Hi, we have a customer for a small camera drone. They supply inspection kits to builders of silos and conveyor lines, who pack one with each plant so that a fitter can look at roofs and high galleries without scaffolding. It's a quadcopter flown by radio from the live picture of its nose camera, and it carries nothing else. Count on 250 a year.

They want 33 minutes of hover at 270 W from the battery, and 13 N of full thrust at each rotor for gusts. Ready to fly it must weigh under 1.4 kg. It has to fit a case compartment 400 mm wide, 360 mm long and 125 mm high with the propellers on, however they stand. It takes off from flat, hard floors and works in dry weather. The camera is their 19 mm type with M2 threads in its sides; a fitter sets its tilt by hand, at least 25 degrees up and down from level. Speed controllers of this size come on the 30.5 mm M3 pattern. They already own 4 A balance chargers for six-series lithium-ion packs, 21.6 V nominal, with an XT60 plug and a seven-pin JST XH header. One flight a visit is enough, with a recharge inside 3 hours. For transport, one pull by hand must cut both poles to the electronics. A broken propeller or antenna mount must be swapped on site in 10 minutes with hand tools.

They'd pay about €750, so parts and labour should stay under €450. We're a small sheet-cutting and model-building shop: there's no money for moulds or dies, and two people do all the assembly at the bench.

---

**What hover and full throttle ask for**

I plan on 1,360 g. Hover then takes 13.3 N, or 3.3 N a rotor. At full throttle each motor pulls up with 13 N, and that sizes the frame. Hover for 33 minutes at 270 W uses 148.5 Wh.

**Propellers as large as the case allows**

Induced power falls as the disc grows. Two 7-inch propellers, one behind the other with a 10 mm gap, need 188 + 178 = 366 mm, which is over the 360 mm limit. Five-inch ones fit easily, but hover power rises roughly with 1/diameter: 270 × 154/127 = 327 W, or 27 minutes on the same energy. I take 6-inch, three-blade propellers, 154 mm across. The motors stand 206 mm apart across the aircraft and 164 mm along it.

**Twelve cells, and where to put them**

The charger fixes six cells in series. A single string of 21700 cells gives 45 A, and four motors draw up to 4 × 22.4 = 90 A. Three in parallel add 6 × 67 = 402 g and break the mass limit. Two in parallel give 90 A and 6 × 3.6 V × 8.4 Ah = 181 Wh.

A pack standing under the hub would make the aircraft about 145 mm high: 70.5 mm of cell under 74 mm of frame, motors and charging plug. Laid flat it fits, but it needs a case, a strap and separate legs, and it covers the openings in the floor. I stand the cells upright through the frame instead, two in each arm and two at each side of the waist. Foam feet sit under the six lower caps, and the outer four stand 87 × 113 mm apart. This saves the legs and the pack case. The price is a battery that can't be swapped, which one flight a visit allows, and more inertia in turns.

**Box arms from flat sheet**

Moulded arms are out, since there is no tooling money. Carbon sheet is stiffer, but it costs several times as much and conducts, beside cell cans and antennas. Birch plywood, 3 mm thick, suits the cost aim and our laser.

Two plates, 24 mm apart between their middles, are joined by upright walls. Per millimetre of width their second moment is about 2 × 3 × 12² = 864 mm³, against 6³/12 = 18 mm³ for the same wood in one 6 mm plate. The plates also hold each cell at two heights.

The weakest straight section I find in the top plate runs from side to side through its middle, where the hatch for the boards and a finger notch leave 27.5 mm of wood. Two rotors give 26 N × 82 mm / 24 mm = 89 N in the plate, over 27.5 × 3 mm: 1.1 MPa. Plywood bears tens of MPa, so thrust leaves ample margin and the walls can be pierced.

**Slots that take real plywood**

The frame has 32 plywood pieces, all laser cut. Slots are 3.3 mm across, for sheet up to 3.29 mm, and 0.15 mm longer than their tabs. Tabs taper by 0.8 mm at the tip, so that many of them can enter one plate together. Glue fills the play, and a flat jig keeps the frame true.

**Motors and what holds them**

I buy 2208 outrunners of 1,300 rpm a volt, with at most 0.12 ohm in the winding. Hover takes 0.04 N m at about 10,500 rpm, and the motor is rated at 0.10. For 13 N the propeller turns at 21,000 rpm and needs 0.04 × (21/10.5)² = 0.16 N m. A 2207, whose stator is 7 mm high, peaks at 0.15 N m and gets to 20,000 rpm, which gives only 13 × (20/21)² = 11.8 N. One more millimetre of stator brings the peak to 0.15 × 8/7 = 0.17 N m. The flight controller holds the motors to 21,000 rpm, where each draws 22.4 A; on a full pack they would run faster and ask the cells for more than 90 A. The propeller sits directly on the shaft, with no gearing. Two 4 × 9 × 4 mm ball bearings guide the shaft, and a screw and washer under the lower one hold it against the thrust.

Two webs cross under each motor and tie the plates together. A 3 mm doubler on top spreads the screw load and lifts the blades to nearly 6 mm above the cell caps; without it under 3 mm would be left. The M3 screws ride up through 6.5 mm holes in the bottom plate and get 3.5 mm of thread in the motor's foot.

**A camera that stays where it's put**

Two cheeks hold the 19 mm camera on its M2 side screws, with a 3 mm ABS shim at each side as the friction face. Wave washers keep the clamp load. A servo would add mass and cost for a setting that is made on the ground. The pivot is 12.6 mm ahead of the bulkhead, so the back corners of the camera stop on it at 31 degrees either way.

**Power, plugs and leads**

The pack ends in an XT90 socket (90 A) in the tail wall, and the speed controller's plug goes straight into it. A switch for 90 A would cost more and add a part that can fail in flight. For the same reason no protection board can cut the power; the flight controller only warns. Series and plug leads are 12 AWG.

The XT60 charging socket has an insulating cap. The seven balance taps end in shrouded contacts, and each begins with a 3 A fuse on its cell link. The links are nickel-plated steel, laser cut and spot welded. Printed PETG caps, filled with potting, cover them; at 12 an aircraft, printing needs no mould. Over all twelve plus ends the vents must stay clear of potting, with an opening for the gas, or an overheated cell could burst; a thin film that the gas breaks must keep metal chips from shorting link and can. This need is missed. The caps have neither opening nor film yet. Potting fills them, and the link, 12 mm wide, covers the 11 mm bore of the insulating ring, where the gas comes out. In the arm caps a lead also crosses one of the two ends. The shape of the link, the path of the lead, the opening with its film and a dam against the potting have to be worked out together, and tried on cells that are made to vent.

Phase leads dive through the top plate and pass between the cells to the speed controller. This bought four-channel board allows 45 A a channel. The flight controller sits above it on grommets.

**Antenna mounts that break first**

The control antenna spans the nose on two plywood outriggers, held under the front motors by cable ties. Glued booms would be stiffer, but a knock would then mean a frame repair.

**Order of building, and service**

The walls are glued into the bottom plate, then the top plate and doublers go on. The whole frame is dipped in varnish before anything is fitted. Motors follow, then the power socket, the boards through the 40 × 50 mm hatch, and the camera. The cells go in from above until their tape collars stop on the top plate. Sleeves pushed up from below carry landing loads into the bottom plate. Links, leads, caps and foam feet come next, then outriggers, antennas, propellers and, last, the power plug. For service the plug comes out first. The boards then tilt out through the hatch, under the two battery leads that cross it; the speed controller has to be unsoldered before that.

**Check against the brief**

- Hover for 33 minutes at 270 W: to be tested. It uses 82% of the charge, and the warning comes at 80%, about 32 minutes in.
- Thrust of 13 N a rotor: to be tested, and missed near the end of the charge. At 21,000 rpm a motor needs 21,000 / 1,300 = 16.2 V, and 22.4 A × 0.12 ohm = 2.7 V more for its winding: 18.9 V of the nominal 21.6. The 2.7 V left must cover the speed controller, the leads and the pack's sag under 90 A, so this thrust must be tested on the pack itself, late in a flight too. At 3.3 V a pair, or 19.8 V, only 0.9 V is left, and 0.9 V / 90 A = 10 milliohm. Six pairs of such cells alone have more, so the thrust falls short there. A propeller that gives 13 N at a lower speed with no more torque, and cells that sag less if that isn't enough, must be found before release.
- Mass under 1.4 kg: to be weighed. On estimate the pieces come to 1,245 g, the leads to 65, the potting to 40, glue and varnish to 10: 1,360 g, which leaves 40 g.
- Case: met, 360 × 318 × 120 mm with the propellers turning, the charging cap on and the feet below.
- Flat floors: met. On bare caps the lower battery leads would clear the ground by only 1.2 mm, and grit could touch them; the feet, of silicone sponge 10 mm thick, raise that to about 11 mm. They are 13 mm across and sit between the two cells of each cap, so they leave room for the gas openings that the caps still lack.
- Dry weather: to be tested. The wood is varnished; the motors are open and wouldn't suit rain.
- Camera and tilt: met, 19 mm and 31 degrees each way. Beyond about 25 degrees down, the lens hood pushes the thin antenna cable aside. The antenna itself still spoils the view downward.
- Board pattern and charger plugs: met, 30.5 × 30.5 mm with M3 screws, an XT60 socket and a seven-pin JST XHP-7 housing for the charger's header.
- Recharge in 3 hours: to be tested; 8.4 Ah / 4 A = 2.1 h, plus the slow end of the charge.
- One pull cuts both poles: met. The pack's half of the connector, the capped charging socket and the balance contacts stay live.
- Repair in 10 minutes: to be timed. A propeller has one nut, an outrigger three ties.
- Cost and 250 a year: not costed. Parts and bench hours must be added up against €450, and the hours against what two people can work in a year. Plywood, laser-cut links, bought motors and the missing legs and pack case serve it.

Weak spots, all still open:

- A hard landing goes through the feet into the cells, and a worn pack practically ends the airframe; the buyer has yet to be asked whether that will do. Crushed cells can catch fire, so drop tests must settle whether silicone sponge spares them, or which other foam does.
- The top plate has bridges just under 2 mm wide between the hatch and the waist cells. Either the hatch is narrowed toward the 37 mm of the boards, or a sum must show that the plate holds with the bridges broken.
- If the motors stopped when the radio link is lost, the aircraft would fall on whoever stands below. The flight controller is set to keep it level instead, let it sink slowly at a throttle just short of hover, and stop the motors once it stands. Flight tests must find that throttle, and show whether it notices the landing surely or needs a barometer.
- The antenna lies 21 mm ahead of the lens and 19 mm below it, so a wide lens will see it. With the camera 25 degrees down, it crosses the middle of any picture. Antenna and outriggers must move out of that view.

The model that follows still lacks the clear vents, a clear view downward and full thrust near the end of the charge. I'm holding its release for these, and until the descent under power has passed its flight tests.

design.py (build123d, millimetres) builds the pieces and their assembly, and ends with product, the parts list, where each made piece names the folder of its shop programs. Its other words: bodies: what moves as one, the first standing still; joins: how the copies of a body hold; joints: a tree, each at 0 in the pose drawn; holds_by: the pair that keeps a setting, or hand, or load; stops: copies that meet at the end of a range; cables: drawn only; order: each copy with the way it comes from, and how far; show: about six seconds of the product at work; yearly: how many are made in a year; spec: the ratings, loads, sizes and flows of such a product; drives: what moves each axis; tools: tool points with their payload; balances: it walks, flies, swims or balances. Part 1 of 2:

FILE: design.py
"""Plywood camera quadcopter: four glued box arms, twelve upright cells on foam feet, four outrunners, a tilting nose camera."""
import math
from build123d import *

# Frame. The nose points to -y; "along" counts from a motor's axis toward the hub.
PLY, LEDGE = 3, 2
SLOT_PLAY, TAB_PLAY, TAB_LEAD_IN = 0.3, 0.15, 0.8  # across a slot, for sheet up to the 3.29 of EN 315; along it; taper of each tab's tip
MOTOR_X, MOTOR_Y = 103, 82
ARM_ANGLE, FLANK_ANGLE = 23, 42
BOTTOM_Z, WALL_H = 46, 21
FLOOR_Z = BOTTOM_Z + PLY
ROOF_Z = FLOOR_Z + WALL_H
MID_Z = FLOOR_Z + WALL_H / 2
DECK_Z = ROOF_Z + PLY
MOTOR_Z = DECK_Z + PLY
TIP_R, DOUBLER_D, WALL_HOLE_D = 13, 25, 13
NOSE_HALF, NOSE_START, NOSE_END, NOSE_HOLE_D, NOSE_R = 23, 63, 82, 9, 7
ARM_OUT, ARM_START, ARM_FIRST_HOLE, ARM_HOLE_PITCH, ARM_HOLES = 14.5, 9.5, 19, 17.5, 4
ARM_END = (MOTOR_X - NOSE_HALF - ARM_OUT * math.sin(math.radians(ARM_ANGLE))) / math.cos(math.radians(ARM_ANGLE))
FLANK_OUT, FLANK_START, FLANK_FIRST_HOLE, FLANK_HOLE_PITCH, FLANK_HOLES = 13.5, 14.5, 24, 16, 5
FLANK_END = FLANK_FIRST_HOLE + (FLANK_HOLES - 1) * FLANK_HOLE_PITCH + WALL_HOLE_D / 2 + LEDGE  # the USB plug passes between two of these ends
WAIST_R, USB_NOTCH_X, USB_NOTCH_W = 8, -28.5, 14  # a notch in each plate lets finger and thumb hold that plug
WEB_L, WEB_HOLE_D, WEB_HOLE_AT = 25, 6.5, 7
ARM_TABS = [(19, 10), (34, 8), (64.5, 7)]  # (middle, length) of each tab, clear of the cells
FLANK_TABS = [(24, 10), (48, 10), (72, 10)]
NOSE_TABS, BULKHEAD_TABS, WEB_TABS = [(0, 8)], [(-8, 8), (8, 8)], [(-8, 4), (8, 4)]
WEB_FOOT, DOUBLER_PILOT = 5, 2.5  # a web's one tab in the floor, and how far its upper tabs rise into the doubler
HATCH_W, HATCH_L, HATCH_R = 40, 50, 3  # the boards go in and are cooled through it
LEAD_SLOT_AT, LEAD_SLOT_L, LEAD_SLOT_W = 26, 14, 9
TAP_SLOT_Y, TAP_SLOT_L, TAP_SLOT_W = -56, 36, 8
VIDEO_HOLE, VIDEO_HOLE_D = (-13, -33), 6
FLOOR_WINDOW_W, POWER_WINDOW_Y, POWER_WINDOW_L = 32, 42, 15  # the leads of pack and speed controller pass through it
NOSE_WINDOW_Y, NOSE_WINDOW_L = -72.5, 8  # for two taps, the antenna cable and cooling air
TAIL_HATCH_Y, TAIL_HATCH_W, TAIL_HATCH_L = 50, 35, 28  # for the soldering iron at the power socket
M3_CLEAR, M2_CLEAR, DRIVER_HOLE_D, SHAFT_RELIEF_D = 3.4, 2.4, 6.5, 8
CHEEK_IN, CHEEK_L, CHEEK_H, CHEEK_R, CHEEK_TAB = 12.5, 18.5, 20, 4, 10
CHEEK_HOLE_D, CHEEK_HOLE_AT, CHEEK_HOLE_PITCH, PIVOT_AT = 5.5, 5, 9.5, 12.6
WIRE_WINDOW_W, WIRE_WINDOW_H, WIRE_WINDOW_UP = 21, 4, 6.5
BOOM_L, BOOM_W, ANTENNA_AT, TIE_HOLE_D, TIE_HOLE_PITCH = 64, 8, 56, 3.2, 6.4

# Battery: 21700 cells, two in parallel, six pairs in series; the rear left pair mirrors the rear right one
CELL_D, CELL_L, CELL_Z, CELL_HOLE_D = 21.7, 70.5, 16, 22.1  # 21700, at its largest over the sleeve
CELL_BUTTON_D, CELL_CRIMP_AT, CELL_CRIMP_R, CELL_EDGE_R = 9, 4, 0.5, 0.3
OUTER_CELL_AT, ARM_CELL_PITCH = 52.5, 24.5
WAIST_CELL_X, WAIST_CELL_PITCH = 33, 40
CELL_TOP = CELL_Z + CELL_L
FOAM_D, FOAM_H = 13, 10  # a foot stands under each lower cap, between its two cells
CAP_D, CAP_H, CAP_WAIST = 22.5, CELL_Z - FOAM_H, 14.5
CAP_FLOOR, CAP_WALL, CAP_ROOM_D, CAP_NOTCH = 1, 1, 19, 9  # the floor leaves 4.7 under the link for a lead of 4.5
COLLAR_D, LOWER_COLLAR_H, UPPER_COLLAR_H = 23, 14, CELL_TOP - DECK_Z
RING_D, RING_BORE, RING_T = 21.5, 11, 0.5
LINK_T, LINK_W, LINK_OVER, LINK_R, LINK_SLIT_L, LINK_SLIT_W = 0.3, 12, 6, 3, 8, 1.5
FUSE_D, FUSE_L, FUSE_LEG, FUSE_LEG_W, FUSE_END, FUSE_ASIDE = 2.4, 7, 3, 0.6, 4, 3.6  # on a link, beside its lead

# Motor: 2208 outrunner, heights from its underside; four M3 holes on a 16 mm circle and an M5 shaft
MOTOR_PCD, FOOT_W, FOOT_H, NECK_D, NECK_H = 16, 5.5, 3.5, 13, 5.5
BOLT_STEP = MOTOR_PCD / 2 * math.cos(math.radians(45))
BELL_D, BELL_Z, BELL_TOP, BELL_EDGE_R, SEAT_D, SEAT_Z = 28, 6, 19.5, 3, 9, 20
BELL_SEAM_R = 0.25
BELL_WALL, BELL_ROOF, BELL_WINDOWS, BELL_WINDOW_D, BELL_WINDOW_AT = 0.6, 2, 6, 5.5, 8
STATOR_D, STATOR_H, STATOR_Z, STATOR_BORE, YOKE_D, TEETH, TOOTH_W, SHOE_T = 22, 8, 7.5, 11, 13.4, 12, 1.6, 0.8
COIL_T, COIL_IN, COIL_OUT = 0.9, 7, 10
POLES, MAGNET_T, AIR_GAP, FLUX_RING_H = 14, 1.5, 0.15, 10
SHAFT_D, SHAFT_Z, SHAFT_TOP, PROP_BORE = 4, 2.5, 36.5, 5
BEARING_D, BEARING_W, BEARING_PLAY, BEARING_ZS = 9, 4, 0.04, (2.5, 12)  # 684 ZZ
SLEEVE_W, SLEEVE_H, SLEEVE_Z, SLEEVE_END = 7, 2.4, 4.2, 10

# Propeller, 6 x 4 inch, three blades; heights from its seat. It hovers at 10,500 rpm and 0.04 N m, and lifts 13 N at 21,000 rpm
BLADES, HUB_H, HUB_D, HUB_Z, HUB_TOP, HUB_EDGE_R, HUB_BOSS_D, HUB_BORE = 3, 10, 13, 1.3, 8.5, 0.5, 7.5, 5.1
BLADE = [  # radius, width in plan, heights of leading and trailing edge, thickness, camber; the widths follow from the pitch
    (3.5, 7.5, 7.4, 1.9, 3, 0), (7, 8.5, 8, 1.7, 2.8, 0.1), (14, 11, 9.4, 0.9, 2.3, 0.4), (21, 13.5, 9.8, 0.3, 1.9, 0.6),
    (28, 16, 9.6, 0.5, 1.7, 0.8), (35, 17, 9, 1.5, 1.5, 0.8), (42, 16.5, 8.3, 2.4, 1.3, 0.7), (49, 15.5, 7.5, 2.7, 1.2, 0.6),
    (56, 13.5, 6.6, 2.8, 1, 0.5), (63, 11.5, 5.7, 2.9, 0.8, 0.4), (69, 9, 4.9, 2.9, 0.7, 0.3), (73, 6.5, 4.3, 2.9, 0.5, 0.2),
    (75.5, 4, 3.7, 2.9, 0.4, 0.1), (77, 1, 3.1, 2.9, 0.2, 0)]
AIRFOIL = [(0, 0), (0.03, 0.45), (0.12, 0.8), (0.3, 1), (0.5, 0.9), (0.75, 0.55), (1, 0)]  # share of the chord, share of the thickness

# Camera: 19 mm "micro" standard, M2 side holes; lengths from its pivot
CAMERA_W, CAMERA_BACK, CAMERA_FRONT, BARREL_D, HOOD_D, HOOD_AT, LENS_AT, GLASS_D = 19, 9, 6, 14, 18.5, 14, 22, 16
CAMERA_DIP, CAMERA_THREAD_L, HOOD_RS = 8, 5, (0.8, 2)
SHIM_T, SHIM_W, SHIM_H, SHIM_HOLE_D, SHIM_HOLE_AT = CHEEK_IN - CAMERA_W / 2, 10, 19, 3, 5.5
PIVOT = (0, -NOSE_END - PIVOT_AT, MID_Z)
TILT_STOP = math.degrees(math.atan2(CAMERA_W / 2, CAMERA_BACK) - math.acos(PIVOT_AT / math.hypot(CAMERA_W / 2, CAMERA_BACK)))

# Boards, on the 30.5 x 30.5 mm M3 stack standard. All but the receiver lie between the plates
STACK_PITCH, BOARD_T, BOARD_W, BOARD_R, GROMMET_HOLE_D = 30.5, 1.6, 37, 3, 4
ESC_W, ESC_L, PAD_Y, PHASE_PAD_XS, POWER_PAD_X = 36, 47, 21.5, (8.5, 12, 15.5), 3.5
WASHER_T, SMALL_WASHER_T, SPACER_D, SPACER_H, STANDOFF_H = 0.5, 0.3, 6, 3, 6
MOTOR_SCREW_L, VTX_SCREW_L = 10, 8
GROMMET_D, GROMMET_FLANGE = 6, 2  # as squeezed, from 2.4
BOARD_Z = FLOOR_Z + SPACER_H
PAD_Z = BOARD_Z + BOARD_T
SOLDER_T = 0.2
FC_Z = PAD_Z + STANDOFF_H + GROMMET_FLANGE
FC_SOCKET_Z, THERMISTOR_SOCKET_Y = FC_Z + BOARD_T + 1.5, -8.9  # JST SH
FC_SOCKET_XS = {4: -7.9, 3: -0.5, 5: 7.4}  # receiver, camera and video transmitter, by their pins: no plug fits another's socket
CAPACITOR_D, CAPACITOR_L, CAPACITOR_LEG = 10, 16, 3.5
CAPACITOR_Y = -PAD_Y - CAPACITOR_LEG - CAPACITOR_L / 2
VTX_W, VTX_H, VTX_Y, VTX_SCREW_PITCH, VTX_VENT_D = 22, 6, -55, 16, 10  # two M2 screws across the 16 x 16 mm standard
RECEIVER_L, RECEIVER_W, RECEIVER_H, RECEIVER_Y = 19, 11, 4, -46
THERMISTOR_D, THERMISTOR_H, THERMISTOR_Z = 4, 2.5, 62

# Plugs, antennas and ties
BALANCE_Y, BALANCE_TURN, TAP_PINS, TAP_PITCH = -67, 45, 7, 2.5
BALANCE_W, BALANCE_L, BALANCE_H, BALANCE_EDGE_R, BALANCE_RIB = 18.2, 7.5, 4.1, 1.2, 0.6  # JST XHP-7, the half that a charger's header takes
BUNDLE_W, BUNDLE_H, BUNDLE_R, BUNDLE_L, BUNDLE_FLARE, BUNDLE_TIE_AT = 11, 2, 0.8, 3, 4, 1.5  # its seven taps, side by side in their sleeve
XT60_W, XT60_T, XT60_PINS, XT60_CAP_H, XT60_SOCKET_H, XT60_WALL = 15.5, 8, 7.2, 15.5, 8, 1  # XT60
XT60_AT, XT60_LEAN, XT60_HOLE = (-1.5, 77, 103), 15, (-2, 71)
XT90_W, XT90_T, XT90_PINS, XT90_PIN_D, XT90_NOSE, XT90_PLUG_L, XT90_WALL = 20.9, 10.2, 10.9, 4.5, 10.5, 21, 1.2  # XT90, in the tail
FLANGE_W, FLANGE_H, FLANGE_T, FLANGE_PITCH, CUP_D, CUP_L = 38, 14, 4, 30, 6, 6  # its socket's flange and the sleeved solder cups
PLUG_PLAY, SHRINK_T, LEAD_TIE_Y = 0.02, 0.5, 60
POWER_D, PHASE_D, TAP_D, SIGNAL_D = 4.5, 2.2, 1.3, 1  # 12, 18, 24 and 28 AWG silicone wire
COAX_D = 1.5
DIPOLE_HALF, DIPOLE_D, DIPOLE_TIP_D, DIPOLE_TIP_L, DIPOLE_HUB_D, DIPOLE_HUB_HALF, DIPOLE_RISE = 146, 2, 3.2, 14, 7, 18, 1
DIPOLE_SLEEVE_D, DIPOLE_STEP_AT, DIPOLE_BOSS_D, DIPOLE_BOSS_L = 4.5, 12, 6, 6
DIPOLE_AT = (0, -MOTOR_Y - ANTENNA_AT, BOTTOM_Z - PLY - DIPOLE_D / 2 - (MOTOR_X + BOOM_W / 2) * math.tan(math.radians(DIPOLE_RISE)))
WHIP_D, WHIP_L, WHIP_STEM_D, WHIP_STEM_L, WHIP_TIP_L, WHIP_SLOPE = 6.5, 19, 3, 10, 6, 33  # the video antenna
WHIP_ALONG, WHIP_OUT, WHIP_SPLAY, WHIP_TIE_L, WHIP_TIE_W = 46, FLANK_OUT + LEDGE, 12, 10, 7
TIE_W, TIE_T, TIE_HEAD, TIE_TAIL = 2.5, 1, 4.5, 4.5
TIE_SINK = math.sqrt(TIE_HOLE_D ** 2 - TIE_W ** 2)  # a tie is this much narrower than the pitch of its two holes
PAD_TIE_IN = BOLT_STEP + math.sqrt(DRIVER_HOLE_D ** 2 - TIE_W ** 2) / 2
PAD_TIE_OUT = math.sqrt(TIP_R ** 2 - (BOLT_STEP - TIE_W / 2) ** 2)

# name: (side in x, side in y, angle of the first blade)
ROTORS = {"front right": (-1, -1, 28), "front left": (1, -1, 46), "rear left": (1, 1, -2), "rear right": (-1, 1, 54)}
CORNERS = [(sx, sy) for sx, sy, _ in ROTORS.values()]
BASE = (Align.CENTER, Align.CENTER, Align.MIN)
HANG = (Align.CENTER, Align.CENTER, Align.MAX)
FLIP = Rot(180, 0, 0)


def on_arm(sx, sy, along=0, aside=0, angle=ARM_ANGLE):
    """A place in plan with its x toward the hub; aside counts toward the nose or the tail."""
    heading = math.atan2(-sy * math.sin(math.radians(angle)), -sx * math.cos(math.radians(angle)))
    return Pos(sx * MOTOR_X, sy * MOTOR_Y) * Rot(0, 0, math.degrees(heading)) * Pos(along, -sx * sy * aside)


def upright(place):
    """Stands a flat piece on its place in plan, midway between the plates."""
    return place * Pos(0, 0, MID_Z) * Rot(90, 0, 0) * Pos(0, 0, -PLY / 2)


def plan(place):
    return place.position.X, place.position.Y


def lift(z):
    return Pos(0, 0, z)


BALANCE_PLACE = Pos(0, BALANCE_Y) * Rot(0, 0, BALANCE_TURN)
XT60_PLACE = Pos(*XT60_AT) * Rot(0, XT60_LEAN, 0)
XT90_PLACE = Pos(0, NOSE_END - PLY, MID_Z) * Rot(-90, 0, 0)
MOTORS = [on_arm(*c) for c in CORNERS]
ARM_WALLS = [on_arm(*c, aside=ARM_OUT - PLY / 2) for c in CORNERS]
FLANK_WALLS = [on_arm(*c, aside=PLY / 2 - FLANK_OUT, angle=FLANK_ANGLE) for c in CORNERS]
NOSE_WALLS = [Pos(sx * (NOSE_HALF - PLY / 2), sy * (NOSE_START + NOSE_END) / 2) * Rot(0, 0, 90) for sx, sy in CORNERS]
BULKHEAD, TAIL_WALL = Pos(0, PLY / 2 - NOSE_END), Pos(0, NOSE_END - PLY / 2)
CROSS_WEBS = [m * Rot(0, 0, 90) for m in MOTORS]
MOTOR_BOLTS = [m * Pos(a * BOLT_STEP, b * BOLT_STEP) for m in MOTORS for a, b in CORNERS]
STACK = [Pos(sx * STACK_PITCH / 2, sy * STACK_PITCH / 2) for sx, sy in CORNERS]
VTX_BOLTS = [Pos(way * VTX_SCREW_PITCH / 2, way * VTX_SCREW_PITCH / 2) for way in (-1, 1)]

# The pairs in series order, from the pack's minus to its plus: (middle, pitch, plus end up)
PAIR_AT = OUTER_CELL_AT + ARM_CELL_PITCH / 2
PAIRS = [(on_arm(-1, 1, PAIR_AT), ARM_CELL_PITCH, True), (Pos(-WAIST_CELL_X, 0) * Rot(0, 0, -90), WAIST_CELL_PITCH, False),
         (on_arm(-1, -1, PAIR_AT), ARM_CELL_PITCH, True), (on_arm(1, -1, PAIR_AT), ARM_CELL_PITCH, False),
         (Pos(WAIST_CELL_X, 0) * Rot(0, 0, 90), WAIST_CELL_PITCH, True), (on_arm(1, 1, PAIR_AT), ARM_CELL_PITCH, False)]
CELLS = [(place * Pos(end * pitch / 2, 0), up) for place, pitch, up in PAIRS for end in (-1, 1)]
ARM_PAIRS = [place for place, pitch, _ in PAIRS if pitch == ARM_CELL_PITCH]
WAIST_PAIRS = [place for place, pitch, _ in PAIRS if pitch == WAIST_CELL_PITCH]
# The balance taps, from the pack's minus to its plus: (pair, on its upper link, side of the lead)
TAPS = [(0, False, -1), (1, True, -1), (2, False, -1), (3, True, 1), (3, False, 1), (4, True, 1), (5, False, 1)]


def on_link(pair, top, along=0, aside=0, off=0):
    """A place on the free face of a pair's link, with x toward the notch of its cap and z away from the cells."""
    place, pitch, _ = PAIRS[pair]
    place = place * Rot(0, 0, 0 if pitch == ARM_CELL_PITCH else 90) * Pos(along, aside)
    return place * (lift(CELL_TOP + LINK_T) if top else lift(CELL_Z - LINK_T) * FLIP) * lift(off)


# ---- Plywood

def plate_sketch(webs, web_tabs):
    """What both plates share: the outline, the cell holes, and the slots for the walls and these webs."""
    arm_edge, flank_edge = ARM_OUT + LEDGE, FLANK_OUT + LEDGE
    nose_x, nose_y = NOSE_HALF + LEDGE, NOSE_END + PLY
    arm, flank = math.radians(ARM_ANGLE), math.radians(FLANK_ANGLE)
    root = (MOTOR_X - nose_x - arm_edge * math.sin(arm)) / math.cos(arm)
    waist = plan(on_arm(1, 1, (MOTOR_Y - flank_edge * math.cos(flank)) / math.sin(flank), -flank_edge, FLANK_ANGLE))[0]
    quarter = [(0, 0), (waist, 0),
               *[plan(on_arm(1, 1, FLANK_START - 2 * LEDGE, aside, FLANK_ANGLE)) for aside in (-flank_edge, 0)],
               *[plan(on_arm(1, 1, along, aside)) for along, aside in ((ARM_START - LEDGE, 0), (ARM_START - LEDGE, arm_edge), (root, arm_edge))],
               (nose_x, nose_y), (0, nose_y)]
    with BuildSketch() as sketch:
        Polygon(*quarter, align=None)
        with Locations((MOTOR_X, MOTOR_Y)):
            Circle(TIP_R)
        mirror(about=Plane.YZ)
        mirror(about=Plane.XZ)
        for (x, y), radius in (((waist, 0), WAIST_R), ((nose_x, nose_y), NOSE_R), *[(quarter[k], LEDGE) for k in (2, 5, 6)]):
            fillet([v for v in sketch.vertices() if math.dist((abs(v.X), abs(v.Y)), (x, y)) < 0.01], radius)
        with Locations((USB_NOTCH_X - USB_NOTCH_W, 0)):
            SlotOverall(2 * USB_NOTCH_W, USB_NOTCH_W, mode=Mode.SUBTRACT)
        with Locations(*[place for place, _ in CELLS]):
            Circle(CELL_HOLE_D / 2, mode=Mode.SUBTRACT)
        for walls, tabs in ((ARM_WALLS, ARM_TABS), (FLANK_WALLS, FLANK_TABS), (NOSE_WALLS, NOSE_TABS),
                            ([BULKHEAD, TAIL_WALL], BULKHEAD_TABS), (webs, web_tabs)):
            for middle, length in tabs:
                with Locations(*[wall * Pos(middle, 0) for wall in walls]):
                    Rectangle(length + TAB_PLAY, PLY + SLOT_PLAY, mode=Mode.SUBTRACT)
    return sketch.sketch


def make_bottom_plate():
    blank = plate_sketch(MOTORS, [(0, WEB_FOOT)])
    with BuildPart() as plate:
        with BuildSketch():
            add(blank)
            with Locations(*MOTOR_BOLTS):  # each motor screw rides in through one of these on its driver, and the ties pass
                Circle(DRIVER_HOLE_D / 2, mode=Mode.SUBTRACT)
            with Locations(*STACK):
                Circle(M3_CLEAR / 2, mode=Mode.SUBTRACT)
            with Locations((0, VTX_Y)):
                Circle(VTX_VENT_D / 2, mode=Mode.SUBTRACT)
                with Locations(*VTX_BOLTS):
                    Circle(M2_CLEAR / 2, mode=Mode.SUBTRACT)
            for y, width in ((CAPACITOR_Y, CAPACITOR_D), (LEAD_TIE_Y, 2 * POWER_D)):
                with Locations((0, y)), GridLocations(width + TIE_SINK, 0, 2, 1):
                    Circle(TIE_HOLE_D / 2, mode=Mode.SUBTRACT)
            for y, length in ((POWER_WINDOW_Y, POWER_WINDOW_L), (NOSE_WINDOW_Y, NOSE_WINDOW_L)):
                with Locations((0, y)):
                    RectangleRounded(FLOOR_WINDOW_W, length, HATCH_R, mode=Mode.SUBTRACT)
            with Locations(VIDEO_HOLE):
                Circle(VIDEO_HOLE_D / 2, mode=Mode.SUBTRACT)
        extrude(amount=PLY)
    return plate.part


def make_top_plate():
    blank = plate_sketch(MOTORS + CROSS_WEBS, WEB_TABS)
    with BuildPart() as plate:
        with BuildSketch():
            add(blank)
            with Locations(*MOTOR_BOLTS):
                Circle(M3_CLEAR / 2, mode=Mode.SUBTRACT)
            with Locations(*[on_arm(*c, LEAD_SLOT_AT) for c in CORNERS]):
                SlotOverall(LEAD_SLOT_L, LEAD_SLOT_W, mode=Mode.SUBTRACT)
            RectangleRounded(HATCH_W, HATCH_L, HATCH_R, mode=Mode.SUBTRACT)
            with Locations((0, TAIL_HATCH_Y)):
                RectangleRounded(TAIL_HATCH_W, TAIL_HATCH_L, HATCH_R, mode=Mode.SUBTRACT)
            with Locations((0, TAP_SLOT_Y)):
                SlotOverall(TAP_SLOT_L, TAP_SLOT_W, mode=Mode.SUBTRACT)
            with Locations(XT60_HOLE), GridLocations(XT60_PINS, 0, 2, 1):
                Circle((POWER_D + SLOT_PLAY) / 2, mode=Mode.SUBTRACT)
            with Locations(BALANCE_PLACE * Pos(0, -BUNDLE_TIE_AT)), GridLocations(BUNDLE_W + TIE_SINK, 0, 2, 1):
                Circle(TIE_HOLE_D / 2, mode=Mode.SUBTRACT)
        extrude(amount=PLY)
    return plate.part


def wall(start, end, tabs, holes=(), hole_d=0):
    """A strip that stands between the plates, with tapered tabs into each of them."""
    with BuildPart() as strip:
        with BuildSketch() as outline:
            with Locations(((start + end) / 2, 0)):
                Rectangle(end - start, WALL_H)
            for middle, length in tabs:
                with Locations((middle, 0)):
                    Rectangle(length, WALL_H + 2 * PLY)
            chamfer([v for v in outline.vertices() if abs(v.Y) > WALL_H / 2 + TAB_LEAD_IN], TAB_LEAD_IN)
            for along in holes:
                with Locations((along, 0)):
                    Circle(hole_d / 2, mode=Mode.SUBTRACT)
        extrude(amount=PLY)
    return strip.part


def make_arm_wall():
    return wall(ARM_START, ARM_END, ARM_TABS, [ARM_FIRST_HOLE + k * ARM_HOLE_PITCH for k in range(ARM_HOLES)], WALL_HOLE_D)


def make_flank_wall():
    return wall(FLANK_START, FLANK_END, FLANK_TABS, [FLANK_FIRST_HOLE + k * FLANK_HOLE_PITCH for k in range(FLANK_HOLES)], WALL_HOLE_D)


def make_nose_wall():
    # Two more stand beside the tail
    half = (NOSE_END - NOSE_START) / 2
    return wall(-half, half, NOSE_TABS, [0], NOSE_HOLE_D)


def web(slot_side, rise, foot=0):
    """Half of the cross under a motor, slit from above (1) or below (-1); its upper tabs rise so far."""
    with BuildPart() as strip:
        with BuildSketch() as outline:
            Rectangle(WEB_L, WALL_H)
            for middle, length in WEB_TABS:
                with Locations((middle, 0)):
                    Rectangle(length, WALL_H / 2 + rise, align=(Align.CENTER, Align.MIN))
            if foot:
                Rectangle(foot, WALL_H / 2 + PLY, align=(Align.CENTER, Align.MAX))
            with Locations((0, slot_side * WALL_H / 2)):
                Rectangle(PLY + SLOT_PLAY, WALL_H + SLOT_PLAY, mode=Mode.SUBTRACT)
            tips = [v for v in outline.vertices() if abs(v.Y) > WALL_H / 2 + TAB_LEAD_IN]
            mouth = [v for v in outline.vertices() if abs(v.X) < PLY and abs(v.Y - slot_side * WALL_H / 2) < 0.01]
            chamfer(tips + mouth, TAB_LEAD_IN)
            with GridLocations(2 * WEB_HOLE_AT, 0, 2, 1):
                Circle(WEB_HOLE_D / 2, mode=Mode.SUBTRACT)
        extrude(amount=PLY)
    return strip.part


def make_motor_web():
    """Stands along the arm; its upper tabs pass the top plate, and place the doubler."""
    return web(1, PLY + DOUBLER_PILOT, WEB_FOOT)


def make_cross_web():
    return web(-1, PLY)


def end_wall():
    half = NOSE_HALF - PLY - SLOT_PLAY / 2
    return wall(-half, half, BULKHEAD_TABS)


def make_bulkhead():
    """Closes the nose and carries the cheeks, which are glued in against a gauge as wide as camera and shims."""
    blank = end_wall()
    with BuildPart() as bulkhead:
        add(blank)
        with BuildSketch():
            with GridLocations(2 * CHEEK_IN + PLY, 0, 2, 1):
                Rectangle(PLY + SLOT_PLAY, CHEEK_TAB + TAB_PLAY)
            with Locations((0, WIRE_WINDOW_UP)):
                SlotOverall(WIRE_WINDOW_W, WIRE_WINDOW_H)
        extrude(amount=PLY, mode=Mode.SUBTRACT)
    return bulkhead.part


def make_tail_wall():
    # Carries the power socket, 32 mm under the blades
    blank, window = end_wall(), xt_sketch(XT90_W, XT90_T, -SLOT_PLAY)
    with BuildPart() as tail:
        add(blank)
        with BuildSketch():
            add(window)
            with GridLocations(FLANGE_PITCH, 0, 2, 1):
                Circle(M3_CLEAR / 2)
        extrude(amount=PLY, mode=Mode.SUBTRACT)
    return tail.part


def make_camera_cheek():
    with BuildPart() as cheek:
        with BuildSketch() as outline:
            Rectangle(CHEEK_L, CHEEK_H, align=(Align.MIN, Align.CENTER))
            fillet(outline.vertices().group_by(Axis.X)[-1], CHEEK_R)
            Rectangle(PLY, CHEEK_TAB, align=(Align.MAX, Align.CENTER))
            chamfer(outline.vertices().group_by(Axis.X)[0], TAB_LEAD_IN)
            with Locations((CHEEK_HOLE_AT, 0)), GridLocations(0, CHEEK_HOLE_PITCH, 1, 2):
                Circle(CHEEK_HOLE_D / 2, mode=Mode.SUBTRACT)
            with Locations((PIVOT_AT, 0)):
                Circle(M2_CLEAR / 2, mode=Mode.SUBTRACT)
        extrude(amount=PLY)
    return cheek.part


def make_motor_doubler():
    with BuildPart() as doubler:
        with BuildSketch():
            Circle(DOUBLER_D / 2)
            Circle(SHAFT_RELIEF_D / 2, mode=Mode.SUBTRACT)
            with PolarLocations(MOTOR_PCD / 2, 4, 45):
                Circle(M3_CLEAR / 2, mode=Mode.SUBTRACT)
            for middle, length in WEB_TABS:
                with Locations((middle, 0)):
                    Rectangle(length + TAB_PLAY, PLY + SLOT_PLAY, mode=Mode.SUBTRACT)
        extrude(amount=PLY)
    return doubler.part


def make_outrigger():
    """Drawn for the right arm; turned over, it fits the left one. It bears 10 N at the antenna; a knock breaks it, and two ties free it."""
    with BuildPart() as outrigger:
        with BuildSketch() as outline:
            Circle(TIP_R)
            Rectangle(BOOM_W, BOOM_L, align=(Align.CENTER, Align.MAX))
            fillet(outline.vertices().group_by(Axis.Y)[0], LEDGE)
            with PolarLocations(MOTOR_PCD / 2, 2, ARM_ANGLE - 45):
                Circle(DRIVER_HOLE_D / 2, mode=Mode.SUBTRACT)
            with Locations((0, -ANTENNA_AT)), GridLocations(0, TIE_HOLE_PITCH, 1, 2):
                Circle(TIE_HOLE_D / 2, mode=Mode.SUBTRACT)
        extrude(amount=PLY)
    return outrigger.part


# ---- Battery

def waisted(pitch, d, waist):
    """Round over each of two cells, and drawn in between them by arcs that touch both rounds."""
    neck_r = (pitch ** 2 + waist ** 2 - d ** 2) / (4 * (d - waist))
    share = d / (d + 2 * neck_r)
    with BuildSketch() as outline:
        Rectangle(pitch * (1 - share), (waist + 2 * neck_r) * share)
        with GridLocations(pitch, 0, 2, 1):
            Circle(d / 2)
        with GridLocations(0, waist + 2 * neck_r, 1, 2):
            Circle(neck_r, mode=Mode.SUBTRACT)
    return outline.sketch


def cap(pitch, way_out):
    """A thin shell on the ends of two cells: its rim bears on their shoulders, and its waist takes the link between its walls."""
    outside, room = waisted(pitch, CAP_D, CAP_WAIST), waisted(pitch, CAP_ROOM_D, CAP_WAIST - 2 * CAP_WALL)
    with BuildPart() as shell:
        extrude(outside, CAP_H)
        chamfer(shell.edges().group_by(Axis.Z)[0], CAP_FLOOR / 2)
        with BuildSketch(Plane.XY.offset(CAP_FLOOR)):
            add(room)
            with Locations(way_out):  # the leads leave here
                Rectangle(CAP_NOTCH, CAP_NOTCH)
        extrude(amount=CAP_H, mode=Mode.SUBTRACT)
    return shell.part


def make_arm_cap():
    return cap(ARM_CELL_PITCH, ((ARM_CELL_PITCH + CAP_ROOM_D) / 2, 0))


def make_waist_cap():
    return cap(WAIST_CELL_PITCH, (0, CAP_WAIST / 2))


def make_foam_foot():
    with BuildPart() as foot:
        Cylinder(FOAM_D / 2, FOAM_H, align=BASE)
    return foot.part


def link(pitch):
    # A slit over each terminal sends the welding current through the cell's lid
    with BuildPart() as strip:
        with BuildSketch():
            RectangleRounded(pitch + 2 * LINK_OVER, LINK_W, LINK_R)
            with GridLocations(pitch, 0, 2, 1):
                SlotOverall(LINK_SLIT_L, LINK_SLIT_W, mode=Mode.SUBTRACT)
        extrude(amount=LINK_T)
    return strip.part


def make_arm_link():
    return link(ARM_CELL_PITCH)


def make_waist_link():
    return link(WAIST_CELL_PITCH)


def make_tap_fuse():
    """Lies along -x from where its tap begins; its other leg is soldered to the link."""
    with BuildPart() as fuse:
        with BuildSketch(Plane.YZ), Locations((0, FUSE_D / 2)):
            Circle(FUSE_D / 2)
        extrude(amount=-FUSE_L)
        fillet(fuse.edges().filter_by(GeomType.CIRCLE), FUSE_LEG_W / 2)
        with Locations((-FUSE_L, 0)):
            Box(FUSE_LEG, FUSE_LEG_W, FUSE_D / 2, align=(Align.MAX, Align.CENTER, Align.MIN))
    return fuse.part


def ring(outside, bore, height):
    with BuildPart() as part:
        Cylinder(outside / 2, height, align=BASE)
        Hole(bore / 2)
    return part.part


def make_insulating_ring():
    return ring(RING_D, RING_BORE, RING_T)


def make_upper_collar():
    """Tape, wound on the loose cell against a gauge: it stops on the top plate and sets the cell's height."""
    return ring(COLLAR_D, CELL_D, UPPER_COLLAR_H)


def make_lower_collar():
    """A sleeve, pushed up the cell with glue until it meets the bottom plate."""
    return ring(COLLAR_D, CELL_D, LOWER_COLLAR_H)


def make_cell():
    """Minus on z = 0; the plus button stands one insulating ring above the can's shoulder."""
    with BuildPart() as cell:
        Cylinder(CELL_D / 2, CELL_L - RING_T, align=BASE)
        fillet(cell.edges().filter_by(GeomType.CIRCLE), CELL_EDGE_R)
        Cylinder(CELL_BUTTON_D / 2, CELL_L, align=BASE)
        with Locations(lift(CELL_L - CELL_CRIMP_AT)):
            Torus(CELL_D / 2 + CELL_CRIMP_R / 2, CELL_CRIMP_R, mode=Mode.SUBTRACT)
    return cell.part


# ---- Motor, with its x toward the hub

def make_motor_base():
    with BuildPart() as base:
        with BuildSketch():
            for angle in (45, -45):
                SlotCenterToCenter(MOTOR_PCD, FOOT_W, rotation=angle)
        extrude(amount=FOOT_H)
        Cylinder(NECK_D / 2, NECK_H, align=BASE)
        Cylinder(STATOR_BORE / 2, BEARING_ZS[1] + BEARING_W, align=BASE)
        with Locations((0, 0, SLEEVE_Z)):
            Box(SLEEVE_END, SLEEVE_W, SLEEVE_H, align=(Align.MIN, Align.CENTER, Align.CENTER))
        with PolarLocations(MOTOR_PCD / 2, 4, 45):
            Hole(3 / 2)
        Hole(BEARING_D / 2 - 0.75)
        Cylinder(BEARING_D / 2, BEARING_ZS[0] + BEARING_W, align=BASE, mode=Mode.SUBTRACT)
        with Locations(lift(BEARING_ZS[1])):
            Cylinder(BEARING_D / 2, BEARING_W, align=BASE, mode=Mode.SUBTRACT)
    return base.part


def make_motor_stator():
    with BuildPart() as stator:
        with BuildSketch(Plane.XY.offset(STATOR_Z)):
            Circle(STATOR_D / 2)
            Circle(STATOR_D / 2 - SHOE_T, mode=Mode.SUBTRACT)
            with PolarLocations(STATOR_D / 2, TEETH, 180 / TEETH):
                Rectangle(3 * SHOE_T, TOOTH_W, mode=Mode.SUBTRACT)
            with PolarLocations(0, TEETH):
                Rectangle(STATOR_D / 2 - SHOE_T / 2, TOOTH_W, align=(Align.MIN, Align.CENTER))
            Circle(YOKE_D / 2)
            Circle(STATOR_BORE / 2, mode=Mode.SUBTRACT)
        extrude(amount=STATOR_H)
    return stator.part


def make_motor_winding():
    """Twelve coils, and the ring of their connections under them."""
    with BuildPart() as coil:
        with BuildSketch(Plane.YZ.offset(COIL_IN)), Locations((0, STATOR_Z + STATOR_H / 2)):
            RectangleRounded(TOOTH_W + 2 * COIL_T, STATOR_H + 2 * COIL_T, COIL_T)
            Rectangle(TOOTH_W, STATOR_H, mode=Mode.SUBTRACT)
        extrude(amount=COIL_OUT - COIL_IN)
    connections = ring(2 * COIL_IN + 3, 2 * COIL_IN + 1, COIL_T)
    with BuildPart() as winding:
        with PolarLocations(0, TEETH):
            add(coil.part)
        with Locations(lift(STATOR_Z - 1.5 * COIL_T)):
            add(connections)
    return winding.part


def make_motor_bearing():
    return ring(BEARING_D, SHAFT_D + BEARING_PLAY, BEARING_W)


def make_motor_bell():
    with BuildPart() as bell:
        with Locations(lift(BELL_Z)):
            Cylinder(BELL_D / 2, BELL_TOP - BELL_Z, align=BASE)
        fillet(bell.edges().sort_by(Axis.Z)[-1], BELL_EDGE_R)
        chamfer(bell.edges().sort_by(Axis.Z)[0], BELL_WALL / 2)
        with Locations(lift(BELL_Z)):
            Cylinder(BELL_D / 2 - BELL_WALL, BELL_TOP - BELL_ROOF - BELL_Z, align=BASE, mode=Mode.SUBTRACT)
        with Locations(lift(BELL_Z + FLUX_RING_H)):  # the seam between crown and skirt
            Torus(BELL_D / 2, BELL_SEAM_R, mode=Mode.SUBTRACT)
        with Locations(lift(SEAT_Z)):
            Cylinder(SEAT_D / 2, SEAT_Z - BELL_TOP + BELL_ROOF, align=HANG)
            Cylinder(SHAFT_D / 2 + 0.8, SEAT_Z - BEARING_ZS[1] - BEARING_W, align=HANG)
        Hole(SHAFT_D / 2)
        with PolarLocations(BELL_WINDOW_AT, BELL_WINDOWS):
            Hole(BELL_WINDOW_D / 2)
    return bell.part


def make_motor_magnets():
    """Fourteen magnets in their steel flux ring."""
    inside = STATOR_D / 2 + AIR_GAP
    with BuildPart() as magnets:
        with BuildSketch(Plane.XY.offset(STATOR_Z)):
            Circle(inside + MAGNET_T)
            Circle(inside, mode=Mode.SUBTRACT)
            with PolarLocations(inside + MAGNET_T / 2, POLES):
                Rectangle(2 * MAGNET_T, 1, mode=Mode.SUBTRACT)
        extrude(amount=STATOR_H)
        with BuildSketch(Plane.XY.offset(BELL_Z)):
            Circle(BELL_D / 2 - BELL_WALL)
            Circle(inside + MAGNET_T, mode=Mode.SUBTRACT)
        extrude(amount=FLUX_RING_H)
    return magnets.part


def make_motor_shaft():
    """With the washer and the screw that keep it under the lower bearing."""
    with BuildPart() as shaft:
        with Locations(lift(SHAFT_Z)):
            Cylinder(SHAFT_D / 2, SEAT_Z - SHAFT_Z, align=BASE)
            Cylinder(SHAFT_D / 2 + 0.8, WASHER_T, align=HANG)
            Cylinder(SHAFT_D / 2, SHAFT_Z - WASHER_T, align=HANG)
        with Locations(lift(SEAT_Z)):
            Cylinder(PROP_BORE / 2, SHAFT_TOP - SEAT_Z, align=BASE)
        chamfer(shaft.edges().sort_by(Axis.Z)[-1], 0.5)
    return shaft.part


# ---- Propeller

def blade_line(row, side, hand):
    """Points (y, z) from leading to trailing edge: side 1 is the upper face, -1 the lower."""
    _, width, leading, trailing, thickness, camber = row
    nose, chord = Vector(hand * width / 2, leading), Vector(-hand * width, trailing - leading)
    across = Vector(hand * (trailing - leading), width).normalized()
    return [nose + chord * u + across * (4 * camber * u * (1 - u) + side * thickness * share / 2) for u, share in AIRFOIL]


def propeller(hand):
    """hand 1 turns anticlockwise seen from above. Each blade leaves the hub at the hub's full depth, and thins out to its tip."""
    with BuildPart() as blade:
        for row in BLADE:
            upper, lower = blade_line(row, 1, hand), blade_line(row, -1, hand)
            with BuildSketch(Plane.YZ.offset(row[0])):
                with BuildLine():
                    Spline(*upper)
                    Spline(*lower[::-1])
                make_face()
        loft()
    with BuildPart() as prop:
        with Locations(lift(HUB_Z)):
            Cylinder(HUB_D / 2, HUB_TOP - HUB_Z, align=BASE)
        fillet(prop.edges().filter_by(GeomType.CIRCLE), HUB_EDGE_R)
        Cylinder(SEAT_D / 2, HUB_Z, align=BASE)
        Cylinder(HUB_BOSS_D / 2, HUB_H, align=BASE)
        with PolarLocations(0, BLADES):
            add(blade.part)
        Hole(HUB_BORE / 2)
    return prop.part


def make_anticlockwise_propeller():
    return propeller(1)


def make_clockwise_propeller():
    return propeller(-1)


# ---- Camera, looking toward -y from its pivot

def make_camera():
    with BuildPart() as camera:
        with BuildSketch(Plane.XZ.offset(-CAMERA_BACK)):
            RectangleRounded(CAMERA_W, CAMERA_W, 2)
        extrude(amount=CAMERA_BACK + CAMERA_FRONT)
        chamfer(camera.faces().sort_by(Axis.Y)[0].edges(), 1)
        with BuildSketch() as lens:
            Polygon((0, 0), (0, -LENS_AT + 1.5), (GLASS_D / 2, -LENS_AT + 1.5), (GLASS_D / 2, -LENS_AT), (HOOD_D / 2, -LENS_AT),
                    (HOOD_D / 2, -HOOD_AT), (BARREL_D / 2, -HOOD_AT), (BARREL_D / 2, -CAMERA_FRONT - 3),
                    (BARREL_D / 2 + 1, -CAMERA_FRONT - 3), (BARREL_D / 2 + 1, 0), align=None)
            for corner, radius in zip(lens.vertices().group_by(Axis.X)[-1].sort_by(Axis.Y), HOOD_RS):
                fillet(lens.vertices().sort_by_distance(corner)[0], radius)
        revolve(axis=Axis.Y)
        for side in (-1, 1):
            with Locations(Plane((side * CAMERA_W / 2, 0, 0), z_dir=(side, 0, 0))):
                Hole(2 / 2, CAMERA_THREAD_L)
    return camera.part


def make_camera_lens():
    with BuildPart() as lens:
        with BuildSketch():
            with BuildLine():
                Polyline((0, -LENS_AT), (0, -LENS_AT + 1.5), (GLASS_D / 2, -LENS_AT + 1.5), (GLASS_D / 2, -LENS_AT + 1))
                TangentArc((0, -LENS_AT), (GLASS_D / 2, -LENS_AT + 1), tangent=(1, 0))
            make_face()
        revolve(axis=Axis.Y)
    return lens.part


def make_camera_shim():
    """Fills the room between camera and cheek, and is the friction face of the tilt."""
    with BuildPart() as shim:
        with BuildSketch():
            SlotOverall(SHIM_H, SHIM_W, rotation=90)
            Circle(M2_CLEAR / 2, mode=Mode.SUBTRACT)
            with GridLocations(0, 2 * SHIM_HOLE_AT, 1, 2):
                Circle(SHIM_HOLE_D / 2, mode=Mode.SUBTRACT)
        extrude(amount=SHIM_T)
    return shim.part


# ---- Electronics

def make_flight_controller():
    with BuildPart() as board:
        with BuildSketch():
            RectangleRounded(BOARD_W, BOARD_W, BOARD_R)
            with Locations(*STACK):
                Circle(GROMMET_HOLE_D / 2, mode=Mode.SUBTRACT)
        extrude(amount=BOARD_T)
    return board.part


def make_thermistor():
    # A bead in its dab of glue, on the side of a cell whose axis is z
    with BuildPart() as bead:
        with BuildSketch(Plane.YZ):
            Circle(THERMISTOR_D / 2)
        extrude(amount=CELL_D / 2 + THERMISTOR_H)
        fillet(bead.edges().sort_by(Axis.X)[-1], THERMISTOR_H / 2)
        Cylinder(CELL_D / 2, 2 * THERMISTOR_D, mode=Mode.SUBTRACT)
    return bead.part


def make_speed_controller():
    """Four bridges of six transistors, their solder pads at both ends, the signal socket on the left."""
    with BuildPart() as esc:
        with BuildSketch():
            RectangleRounded(ESC_W, ESC_L, 1)
            with Locations(*STACK):
                Circle(3.2 / 2, mode=Mode.SUBTRACT)
        extrude(amount=BOARD_T)
        with Locations(lift(BOARD_T)):
            with GridLocations(12, 22, 2, 2), GridLocations(3.8, 4.2, 3, 2):
                Box(3.3, 3.3, 1, align=BASE)
            with Locations((ESC_W / 2 - 2.2, 0)):
                Box(4.4, 10, 3, align=BASE)
            for xs, width in (((POWER_PAD_X,), POWER_D), (PHASE_PAD_XS, 2.6)):
                with Locations(*[(sx * x, sy * PAD_Y) for sx, sy in CORNERS for x in xs]):
                    Box(width, 3.4, SOLDER_T, align=BASE)
        with GridLocations(14, 14, 2, 2):
            Box(5, 5, 1, align=HANG)
    return esc.part


def make_capacitor():
    """Lies along -y, on the floor; its two legs end on z = 0."""
    with BuildPart() as capacitor:
        with BuildSketch(Plane.XZ.offset(CAPACITOR_LEG)), Locations((0, FLOOR_Z + CAPACITOR_D / 2 - PAD_Z - SOLDER_T)):
            Circle(CAPACITOR_D / 2)
        extrude(amount=CAPACITOR_L)
        fillet(capacitor.edges().filter_by(GeomType.CIRCLE), 0.5)
        with GridLocations(2 * POWER_PAD_X - 2, 0, 2, 1), Locations((0, -CAPACITOR_LEG / 2, 0)):
            Box(0.6, CAPACITOR_LEG + 2, 0.6, align=BASE)
    return capacitor.part


def make_video_transmitter():
    with BuildPart() as transmitter:
        with BuildSketch():
            RectangleRounded(VTX_W, VTX_W, 2)
        extrude(amount=VTX_H)
        with Locations(lift(VTX_H)), GridLocations(3, 0, 4, 1):
            Box(1.5, VTX_W, 2, align=HANG, mode=Mode.SUBTRACT)
        with Locations(*VTX_BOLTS):
            Hole(2 / 2)
    return transmitter.part


def make_receiver():
    with BuildPart() as receiver:
        Box(RECEIVER_L, RECEIVER_W, RECEIVER_H, align=BASE)
        fillet(receiver.edges().group_by(Axis.Z)[-1], 1.5)
    return receiver.part


def make_balance_socket():
    """The taps enter its sleeve at y = 0. The housing lies flat on the deck, and is lifted on its leads for the charger's header."""
    back = BUNDLE_L + BUNDLE_FLARE
    with BuildPart() as socket:
        for along, width, height, radius in ((BUNDLE_L, BUNDLE_W, BUNDLE_H, BUNDLE_R), (back, BALANCE_W, BALANCE_H, BALANCE_EDGE_R)):
            with BuildSketch(Plane.XZ.offset(along)), Locations((0, height / 2)):
                RectangleRounded(width, height, radius)
        loft()
        extrude(socket.faces().sort_by(Axis.Y)[-1], BUNDLE_L)
        extrude(socket.faces().sort_by(Axis.Y)[0], BALANCE_L)
        chamfer(socket.faces().sort_by(Axis.Y)[0].edges(), BALANCE_RIB)
        with BuildSketch(Plane.XZ.offset(back + BALANCE_L)), Locations((0, BALANCE_H / 2)), GridLocations(TAP_PITCH, 0, TAP_PINS, 1):
            Rectangle(1, 1)
        extrude(amount=2 - BALANCE_L, mode=Mode.SUBTRACT)
        with BuildSketch(Plane.YZ.offset((TAP_PINS - 1) * TAP_PITCH / 2)), Locations((2 - back - BALANCE_L, BALANCE_H)):  # the catches that key it
            Trapezoid(4 * BALANCE_RIB, BALANCE_RIB, 35, align=(Align.CENTER, Align.MIN))
        mirror(extrude(amount=-BALANCE_RIB), Plane.YZ)
    return socket.part


def xt_sketch(width, thickness, inset=0):
    """The keyed section of an XT60 or XT90; its bevelled side is minus."""
    with BuildSketch() as section:
        Rectangle(width - 2 * inset, thickness - 2 * inset)
        chamfer(section.vertices().group_by(Axis.X)[0], 2.5 - inset / 2)
    return section.sketch


def make_charge_socket():
    grip, nose = xt_sketch(XT60_W, XT60_T), xt_sketch(XT60_W, XT60_T, XT60_WALL)
    with BuildPart() as socket:
        extrude(grip, -XT60_SOCKET_H)
        extrude(nose, XT60_SOCKET_H - 0.5)
    return socket.part


def make_charge_pigtail():
    # The socket's two stiff leads, from the underside of the top plate up, and the sleeve that is shrunk over its grip
    mouth = Plane(Pos(-XT60_HOLE[0], -XT60_HOLE[1], -ROOF_Z) * XT60_PLACE)
    sleeve, grip = (mouth * xt_sketch(XT60_W, XT60_T, inset) for inset in (-SHRINK_T, 0))
    with BuildPart() as pigtail:
        extrude(sleeve, -XT60_SOCKET_H - PLY)
        extrude(grip, -XT60_SOCKET_H, mode=Mode.SUBTRACT)
        for x in (-XT60_PINS / 2, XT60_PINS / 2):
            with BuildLine():
                straight = Line((x, 0, 0), (x, 0, PLY))
                Spline(straight @ 1, mouth.from_local_coords((x, 0, -XT60_SOCKET_H - 1)), tangents=((0, 0, 1), mouth.z_dir))
            with BuildSketch(), Locations((x, 0)):
                Circle(POWER_D / 2)
            sweep()
    return pigtail.part


def make_charge_cap():
    """Covers the live socket between charges."""
    outside, nose = xt_sketch(XT60_W, XT60_T), xt_sketch(XT60_W, XT60_T, XT60_WALL + PLUG_PLAY)
    with BuildPart() as cover:
        extrude(outside, XT60_CAP_H)
        fillet(cover.edges().group_by(Axis.Z)[-1], XT60_WALL / 2)
        extrude(nose, XT60_SOCKET_H, mode=Mode.SUBTRACT)
    return cover.part


def make_power_socket():
    """The pack's half, with shrouded contacts; its flange bears on the inside of the tail wall at z = 0."""
    body, nose = xt_sketch(XT90_W, XT90_T), xt_sketch(XT90_W, XT90_T, XT90_WALL)
    with BuildPart() as socket:
        with BuildSketch():
            RectangleRounded(FLANGE_W, FLANGE_H, PLY)
            with GridLocations(FLANGE_PITCH, 0, 2, 1):
                Circle(3 / 2, mode=Mode.SUBTRACT)
        extrude(amount=-FLANGE_T)
        extrude(body, PLY)
        extrude(nose, PLY + XT90_NOSE)
        chamfer(socket.edges().group_by(Axis.Z)[-1], 0.5)
        with GridLocations(XT90_PINS, 0, 2, 1):
            Cylinder(CUP_D / 2, FLANGE_T + CUP_L, align=HANG)
            with Locations(lift(PLY)):
                Cylinder(XT90_PIN_D / 2, XT90_NOSE, align=BASE, mode=Mode.SUBTRACT)
    return socket.part


def make_power_plug():
    """The speed controller's half: its pins are dead when it is out."""
    body, nose = xt_sketch(XT90_W, XT90_T), xt_sketch(XT90_W, XT90_T, XT90_WALL + PLUG_PLAY)
    with BuildPart() as plug:
        extrude(body, XT90_PLUG_L)
        extrude(nose, XT90_NOSE + 0.5, mode=Mode.SUBTRACT)
        with GridLocations(XT90_PINS, 0, 2, 1):
            with Locations(lift(1)):
                Cylinder(XT90_PIN_D / 2, XT90_NOSE, align=BASE)
            with Locations(lift(XT90_PLUG_L)):
                Cylinder(CUP_D / 2, CUP_L, align=BASE)
    return plug.part


def make_dipole():
    """Along x; the sleeved middle hangs a little lower than the tied ends."""
    with BuildPart() as half:
        with BuildSketch():
            Polygon((1, 0), (DIPOLE_HALF, 0), (DIPOLE_HALF, DIPOLE_TIP_D / 2), (DIPOLE_HALF - DIPOLE_TIP_L, DIPOLE_TIP_D / 2),
                    (DIPOLE_HALF - DIPOLE_TIP_L, DIPOLE_D / 2), (1, DIPOLE_D / 2), align=None)
        revolve(axis=Axis.X)
    with BuildPart() as dipole:
        with BuildSketch():
            Polygon((0, 0), (DIPOLE_HUB_HALF, 0), (DIPOLE_HUB_HALF, DIPOLE_D - 0.3), (DIPOLE_STEP_AT, DIPOLE_SLEEVE_D / 2 + SHRINK_T),
                    (DIPOLE_STEP_AT, DIPOLE_SLEEVE_D / 2), (DIPOLE_HUB_HALF / 2, DIPOLE_SLEEVE_D / 2),
                    (DIPOLE_HUB_HALF / 4, DIPOLE_HUB_D / 2), (0, DIPOLE_HUB_D / 2), align=None)
            mirror(about=Plane.YZ)
        revolve(axis=Axis.X)
        with BuildSketch(Plane.XZ):
            Circle(DIPOLE_BOSS_D / 2)
        extrude(amount=DIPOLE_BOSS_L)
        fillet(dipole.faces().sort_by(Axis.Y)[0].edges(), SHRINK_T)
        with Locations(Rot(0, -DIPOLE_RISE, 0), Rot(0, 180 + DIPOLE_RISE, 0)):
            add(half.part)
    return dipole.part


def make_video_antenna():
    """Along x, from where it is tied: tip, sleeve and stem."""
    thin, thick, start = WHIP_STEM_D / 2, WHIP_D / 2, WHIP_TIP_L
    with BuildPart() as whip:
        with BuildSketch():
            Polygon((-start, 0), (start + WHIP_L + WHIP_STEM_L, 0), (start + WHIP_L + WHIP_STEM_L, thin), (start + WHIP_L, thin),
                    (start + WHIP_L - 5, thick), (start + 1, thick), (start, thin), (-start, thin), align=None)
        revolve(axis=Axis.X)
    return whip.part

def tie(width, height, rod=0, crown=0):
    """A cable tie drawn up round width x height, or round a rod under that; its head and cut tail point to -y, and its far corners may be round."""
    with BuildPart() as band:
        with BuildSketch() as inside:
            Rectangle(width, height)
            if crown:
                fillet(inside.vertices().group_by(Axis.Y)[-1], crown - 0.05)
            if rod:
                with Locations((0, -height / 2)):
                    SlotCenterToCenter(rod, rod, rotation=90)
                chamfer([v for v in inside.vertices() if abs(v.X) < rod and abs(v.Y + height / 2) < 0.01], rod / 4)
            grip = inside.sketch
            offset(amount=TIE_T)
            add(grip, mode=Mode.SUBTRACT)
        extrude(amount=TIE_W / 2, both=True)
        with Locations((0, -height / 2 - rod - TIE_T / 2)):
            Box(TIE_HEAD, TIE_HEAD - TIE_T, TIE_HEAD, align=(Align.CENTER, Align.MAX, Align.CENTER))
            Box(TIE_T, TIE_HEAD - TIE_T + TIE_TAIL, TIE_W, align=(Align.CENTER, Align.MAX, Align.CENTER))
    return band.part


def make_outrigger_tie():
    return tie(PAD_TIE_OUT - PAD_TIE_IN, 2 * PLY)


def make_dipole_tie():
    return tie(TIE_HOLE_PITCH - TIE_SINK, PLY, DIPOLE_D + 0.1)


def make_capacitor_tie():
    # Holds the can down on the floor, so that its legs carry no load
    return tie(CAPACITOR_D, PLY + CAPACITOR_D, crown=CAPACITOR_D / 2)


def make_lead_tie():
    # Takes the pull of the power plug off the speed controller's pads
    return tie(2 * POWER_D, PLY + POWER_D, crown=POWER_D / 2)


def make_balance_tie():
    # Holds the sleeve on the deck; the housing stays free, and is held by hand to plug it
    return tie(BUNDLE_W, PLY + BUNDLE_H, crown=BUNDLE_R)


def make_antenna_tie():
    # Round a post of the wall and the slanting antenna; its loop is drawn square
    return tie(WHIP_TIE_L, WHIP_TIE_W)


# ---- Standard parts

def screw(d, length, head_d, head_h, key=0):
    """With a hexagon socket for that key, or else a cross recess."""
    with BuildPart() as part:
        Cylinder(head_d / 2, head_h, align=BASE)
        fillet(part.edges().sort_by(Axis.Z)[-1], 0.8 * head_h)
        Cylinder(d / 2, length, align=HANG)
        with BuildSketch(Plane.XY.offset(head_h)):
            if key:
                RegularPolygon(key / 2, 6, major_radius=False)
            else:
                Rectangle(d, d / 4)
                Rectangle(d / 4, d)
        extrude(amount=-0.6 * head_h, mode=Mode.SUBTRACT)
    return part.part


def nut(d, flats, height, collar=0):
    with BuildPart() as part:
        with BuildSketch():
            RegularPolygon(flats / 2, 6, major_radius=False)
        extrude(amount=height)
        if collar:
            Cylinder(flats / 2 - 0.25, height + collar, align=BASE)
            fillet(part.edges().sort_by(Axis.Z)[-1], 0.5)
        Hole(d / 2)
    return part.part


def captive(plain, washer_d, washer_t):
    """That screw with a washer that can't come off; the washer bears on z = 0."""
    with BuildPart() as part:
        with Locations(lift(washer_t)):
            add(plain)
        Cylinder(washer_d / 2, washer_t, align=BASE)
    return part.part


def make_motor_screw():
    # Drawn up to 0.15 N m only, which the plywood bears; thread locker keeps it
    return captive(screw(3, MOTOR_SCREW_L, 5.7, 1.65, 2), 6, WASHER_T)


def make_transmitter_screw():
    return captive(screw(2, VTX_SCREW_L, 4, 1.6), 5, SMALL_WASHER_T)


def make_stack_screw():
    return screw(3, 25, 5.7, 1.65, 2)


def make_camera_screw():
    return screw(2, 10, 4, 1.6)


def make_washer():
    return ring(7, 3.2, WASHER_T)


def make_camera_washer():
    return ring(5, 2.2, SMALL_WASHER_T)


def make_wave_washer():
    return ring(5, 2.2, WASHER_T)


def make_board_nut():
    return nut(3, 5.5, 2.4, 1.6)


def make_stack_standoff():
    return nut(3, 5.5, STANDOFF_H)


def make_propeller_nut():
    return nut(PROP_BORE, 8, 4.7, 1.5)


def make_board_spacer():
    return ring(SPACER_D, 3.2, SPACER_H)


def make_grommet():
    with BuildPart() as grommet:
        Cylinder(GROMMET_HOLE_D / 2, BOARD_T, align=BASE)
        Cylinder(GROMMET_D / 2, GROMMET_FLANGE, align=HANG)
        with Locations(lift(BOARD_T)):
            Cylinder(GROMMET_D / 2, GROMMET_FLANGE, align=BASE)
        Hole(3 / 2)
    return grommet.part


# ---- Places

ROTOR_PLACES = [Pos(sx * MOTOR_X, sy * MOTOR_Y, MOTOR_Z) * Rot(0, 0, angle) for sx, sy, angle in ROTORS.values()]
CAMERA_PLACE = Pos(*PIVOT) * Rot(CAMERA_DIP, 0, 0)
CHEEK_FACES = [Pos(*PIVOT) * Rot(0, sx * 90, 0) * lift(CHEEK_IN + PLY) for sx in (-1, 1)]
THERMISTOR_CELL = 10  # the rear one at the left of the waist
THERMISTOR_PLACE = CELLS[THERMISTOR_CELL - 1][0] * lift(THERMISTOR_Z) * Rot(0, 0, 180)
PAD_TIES = [on_arm(sx, -1, way * BOLT_STEP, way * (PAD_TIE_IN + PAD_TIE_OUT) / 2) * lift(BOTTOM_Z) * Rot(0, 0, 90) * Rot(90, 0, 0)
            for sx in (-1, 1) for way in (-1, 1)]
DIPOLE_TIES = [Pos(sx * MOTOR_X, DIPOLE_AT[1], BOTTOM_Z - PLY / 2) * Rot(0, 0, 90) * Rot(90, 0, 0) for sx in (-1, 1)]
WHIP_PLACE = on_arm(-1, 1, WHIP_ALONG, -WHIP_OUT, FLANK_ANGLE) * lift(MID_Z) * Rot(0, 0, -WHIP_SPLAY) * Rot(0, WHIP_SLOPE, 0)
WHIP_TIE = on_arm(-1, 1, WHIP_ALONG, PLY - FLANK_OUT - WHIP_TIE_W / 2, FLANK_ANGLE) * lift(MID_Z)

if __name__ == "__main__":
    arm_wall, flank_wall, nose_wall, motor_web, cross_web = make_arm_wall(), make_flank_wall(), make_nose_wall(), make_motor_web(), make_cross_web()
    cheek, doubler, outrigger, shim = make_camera_cheek(), make_motor_doubler(), make_outrigger(), make_camera_shim()
    cell, insulator, tap_fuse = make_cell(), make_insulating_ring(), make_tap_fuse()
    arm_cap, waist_cap, arm_link, waist_link = make_arm_cap(), make_waist_cap(), make_arm_link(), make_waist_link()
    foam_foot = make_foam_foot()
    upper_collar, lower_collar = make_upper_collar(), make_lower_collar()
    base, stator, winding = make_motor_base(), make_motor_stator(), make_motor_winding()
    bell, magnets, shaft, bearing = make_motor_bell(), make_motor_magnets(), make_motor_shaft(), make_motor_bearing()
    clockwise, anticlockwise = make_clockwise_propeller(), make_anticlockwise_propeller()
    motor_screw, stack_screw, vtx_screw, camera_screw = make_motor_screw(), make_stack_screw(), make_transmitter_screw(), make_camera_screw()
    washer, camera_washer, wave_washer = make_washer(), make_camera_washer(), make_wave_washer()
    board_nut, prop_nut, standoff = make_board_nut(), make_propeller_nut(), make_stack_standoff()
    spacer, grommet, pad_tie, dipole_tie = make_board_spacer(), make_grommet(), make_outrigger_tie(), make_dipole_tie()
    over = lift(CELL_TOP + CAP_H)
    assembly = Compound(children=[
        lift(BOTTOM_Z) * make_bottom_plate(),  # Bottom plate-1
        lift(ROOF_Z) * make_top_plate(),  # Top plate-1
        *[upright(p) * arm_wall for p in ARM_WALLS],  # Arm wall
        *[upright(p) * flank_wall for p in FLANK_WALLS],  # Flank wall
        *[upright(p) * nose_wall for p in NOSE_WALLS],  # Nose wall
        upright(BULKHEAD) * make_bulkhead(),  # Bulkhead-1
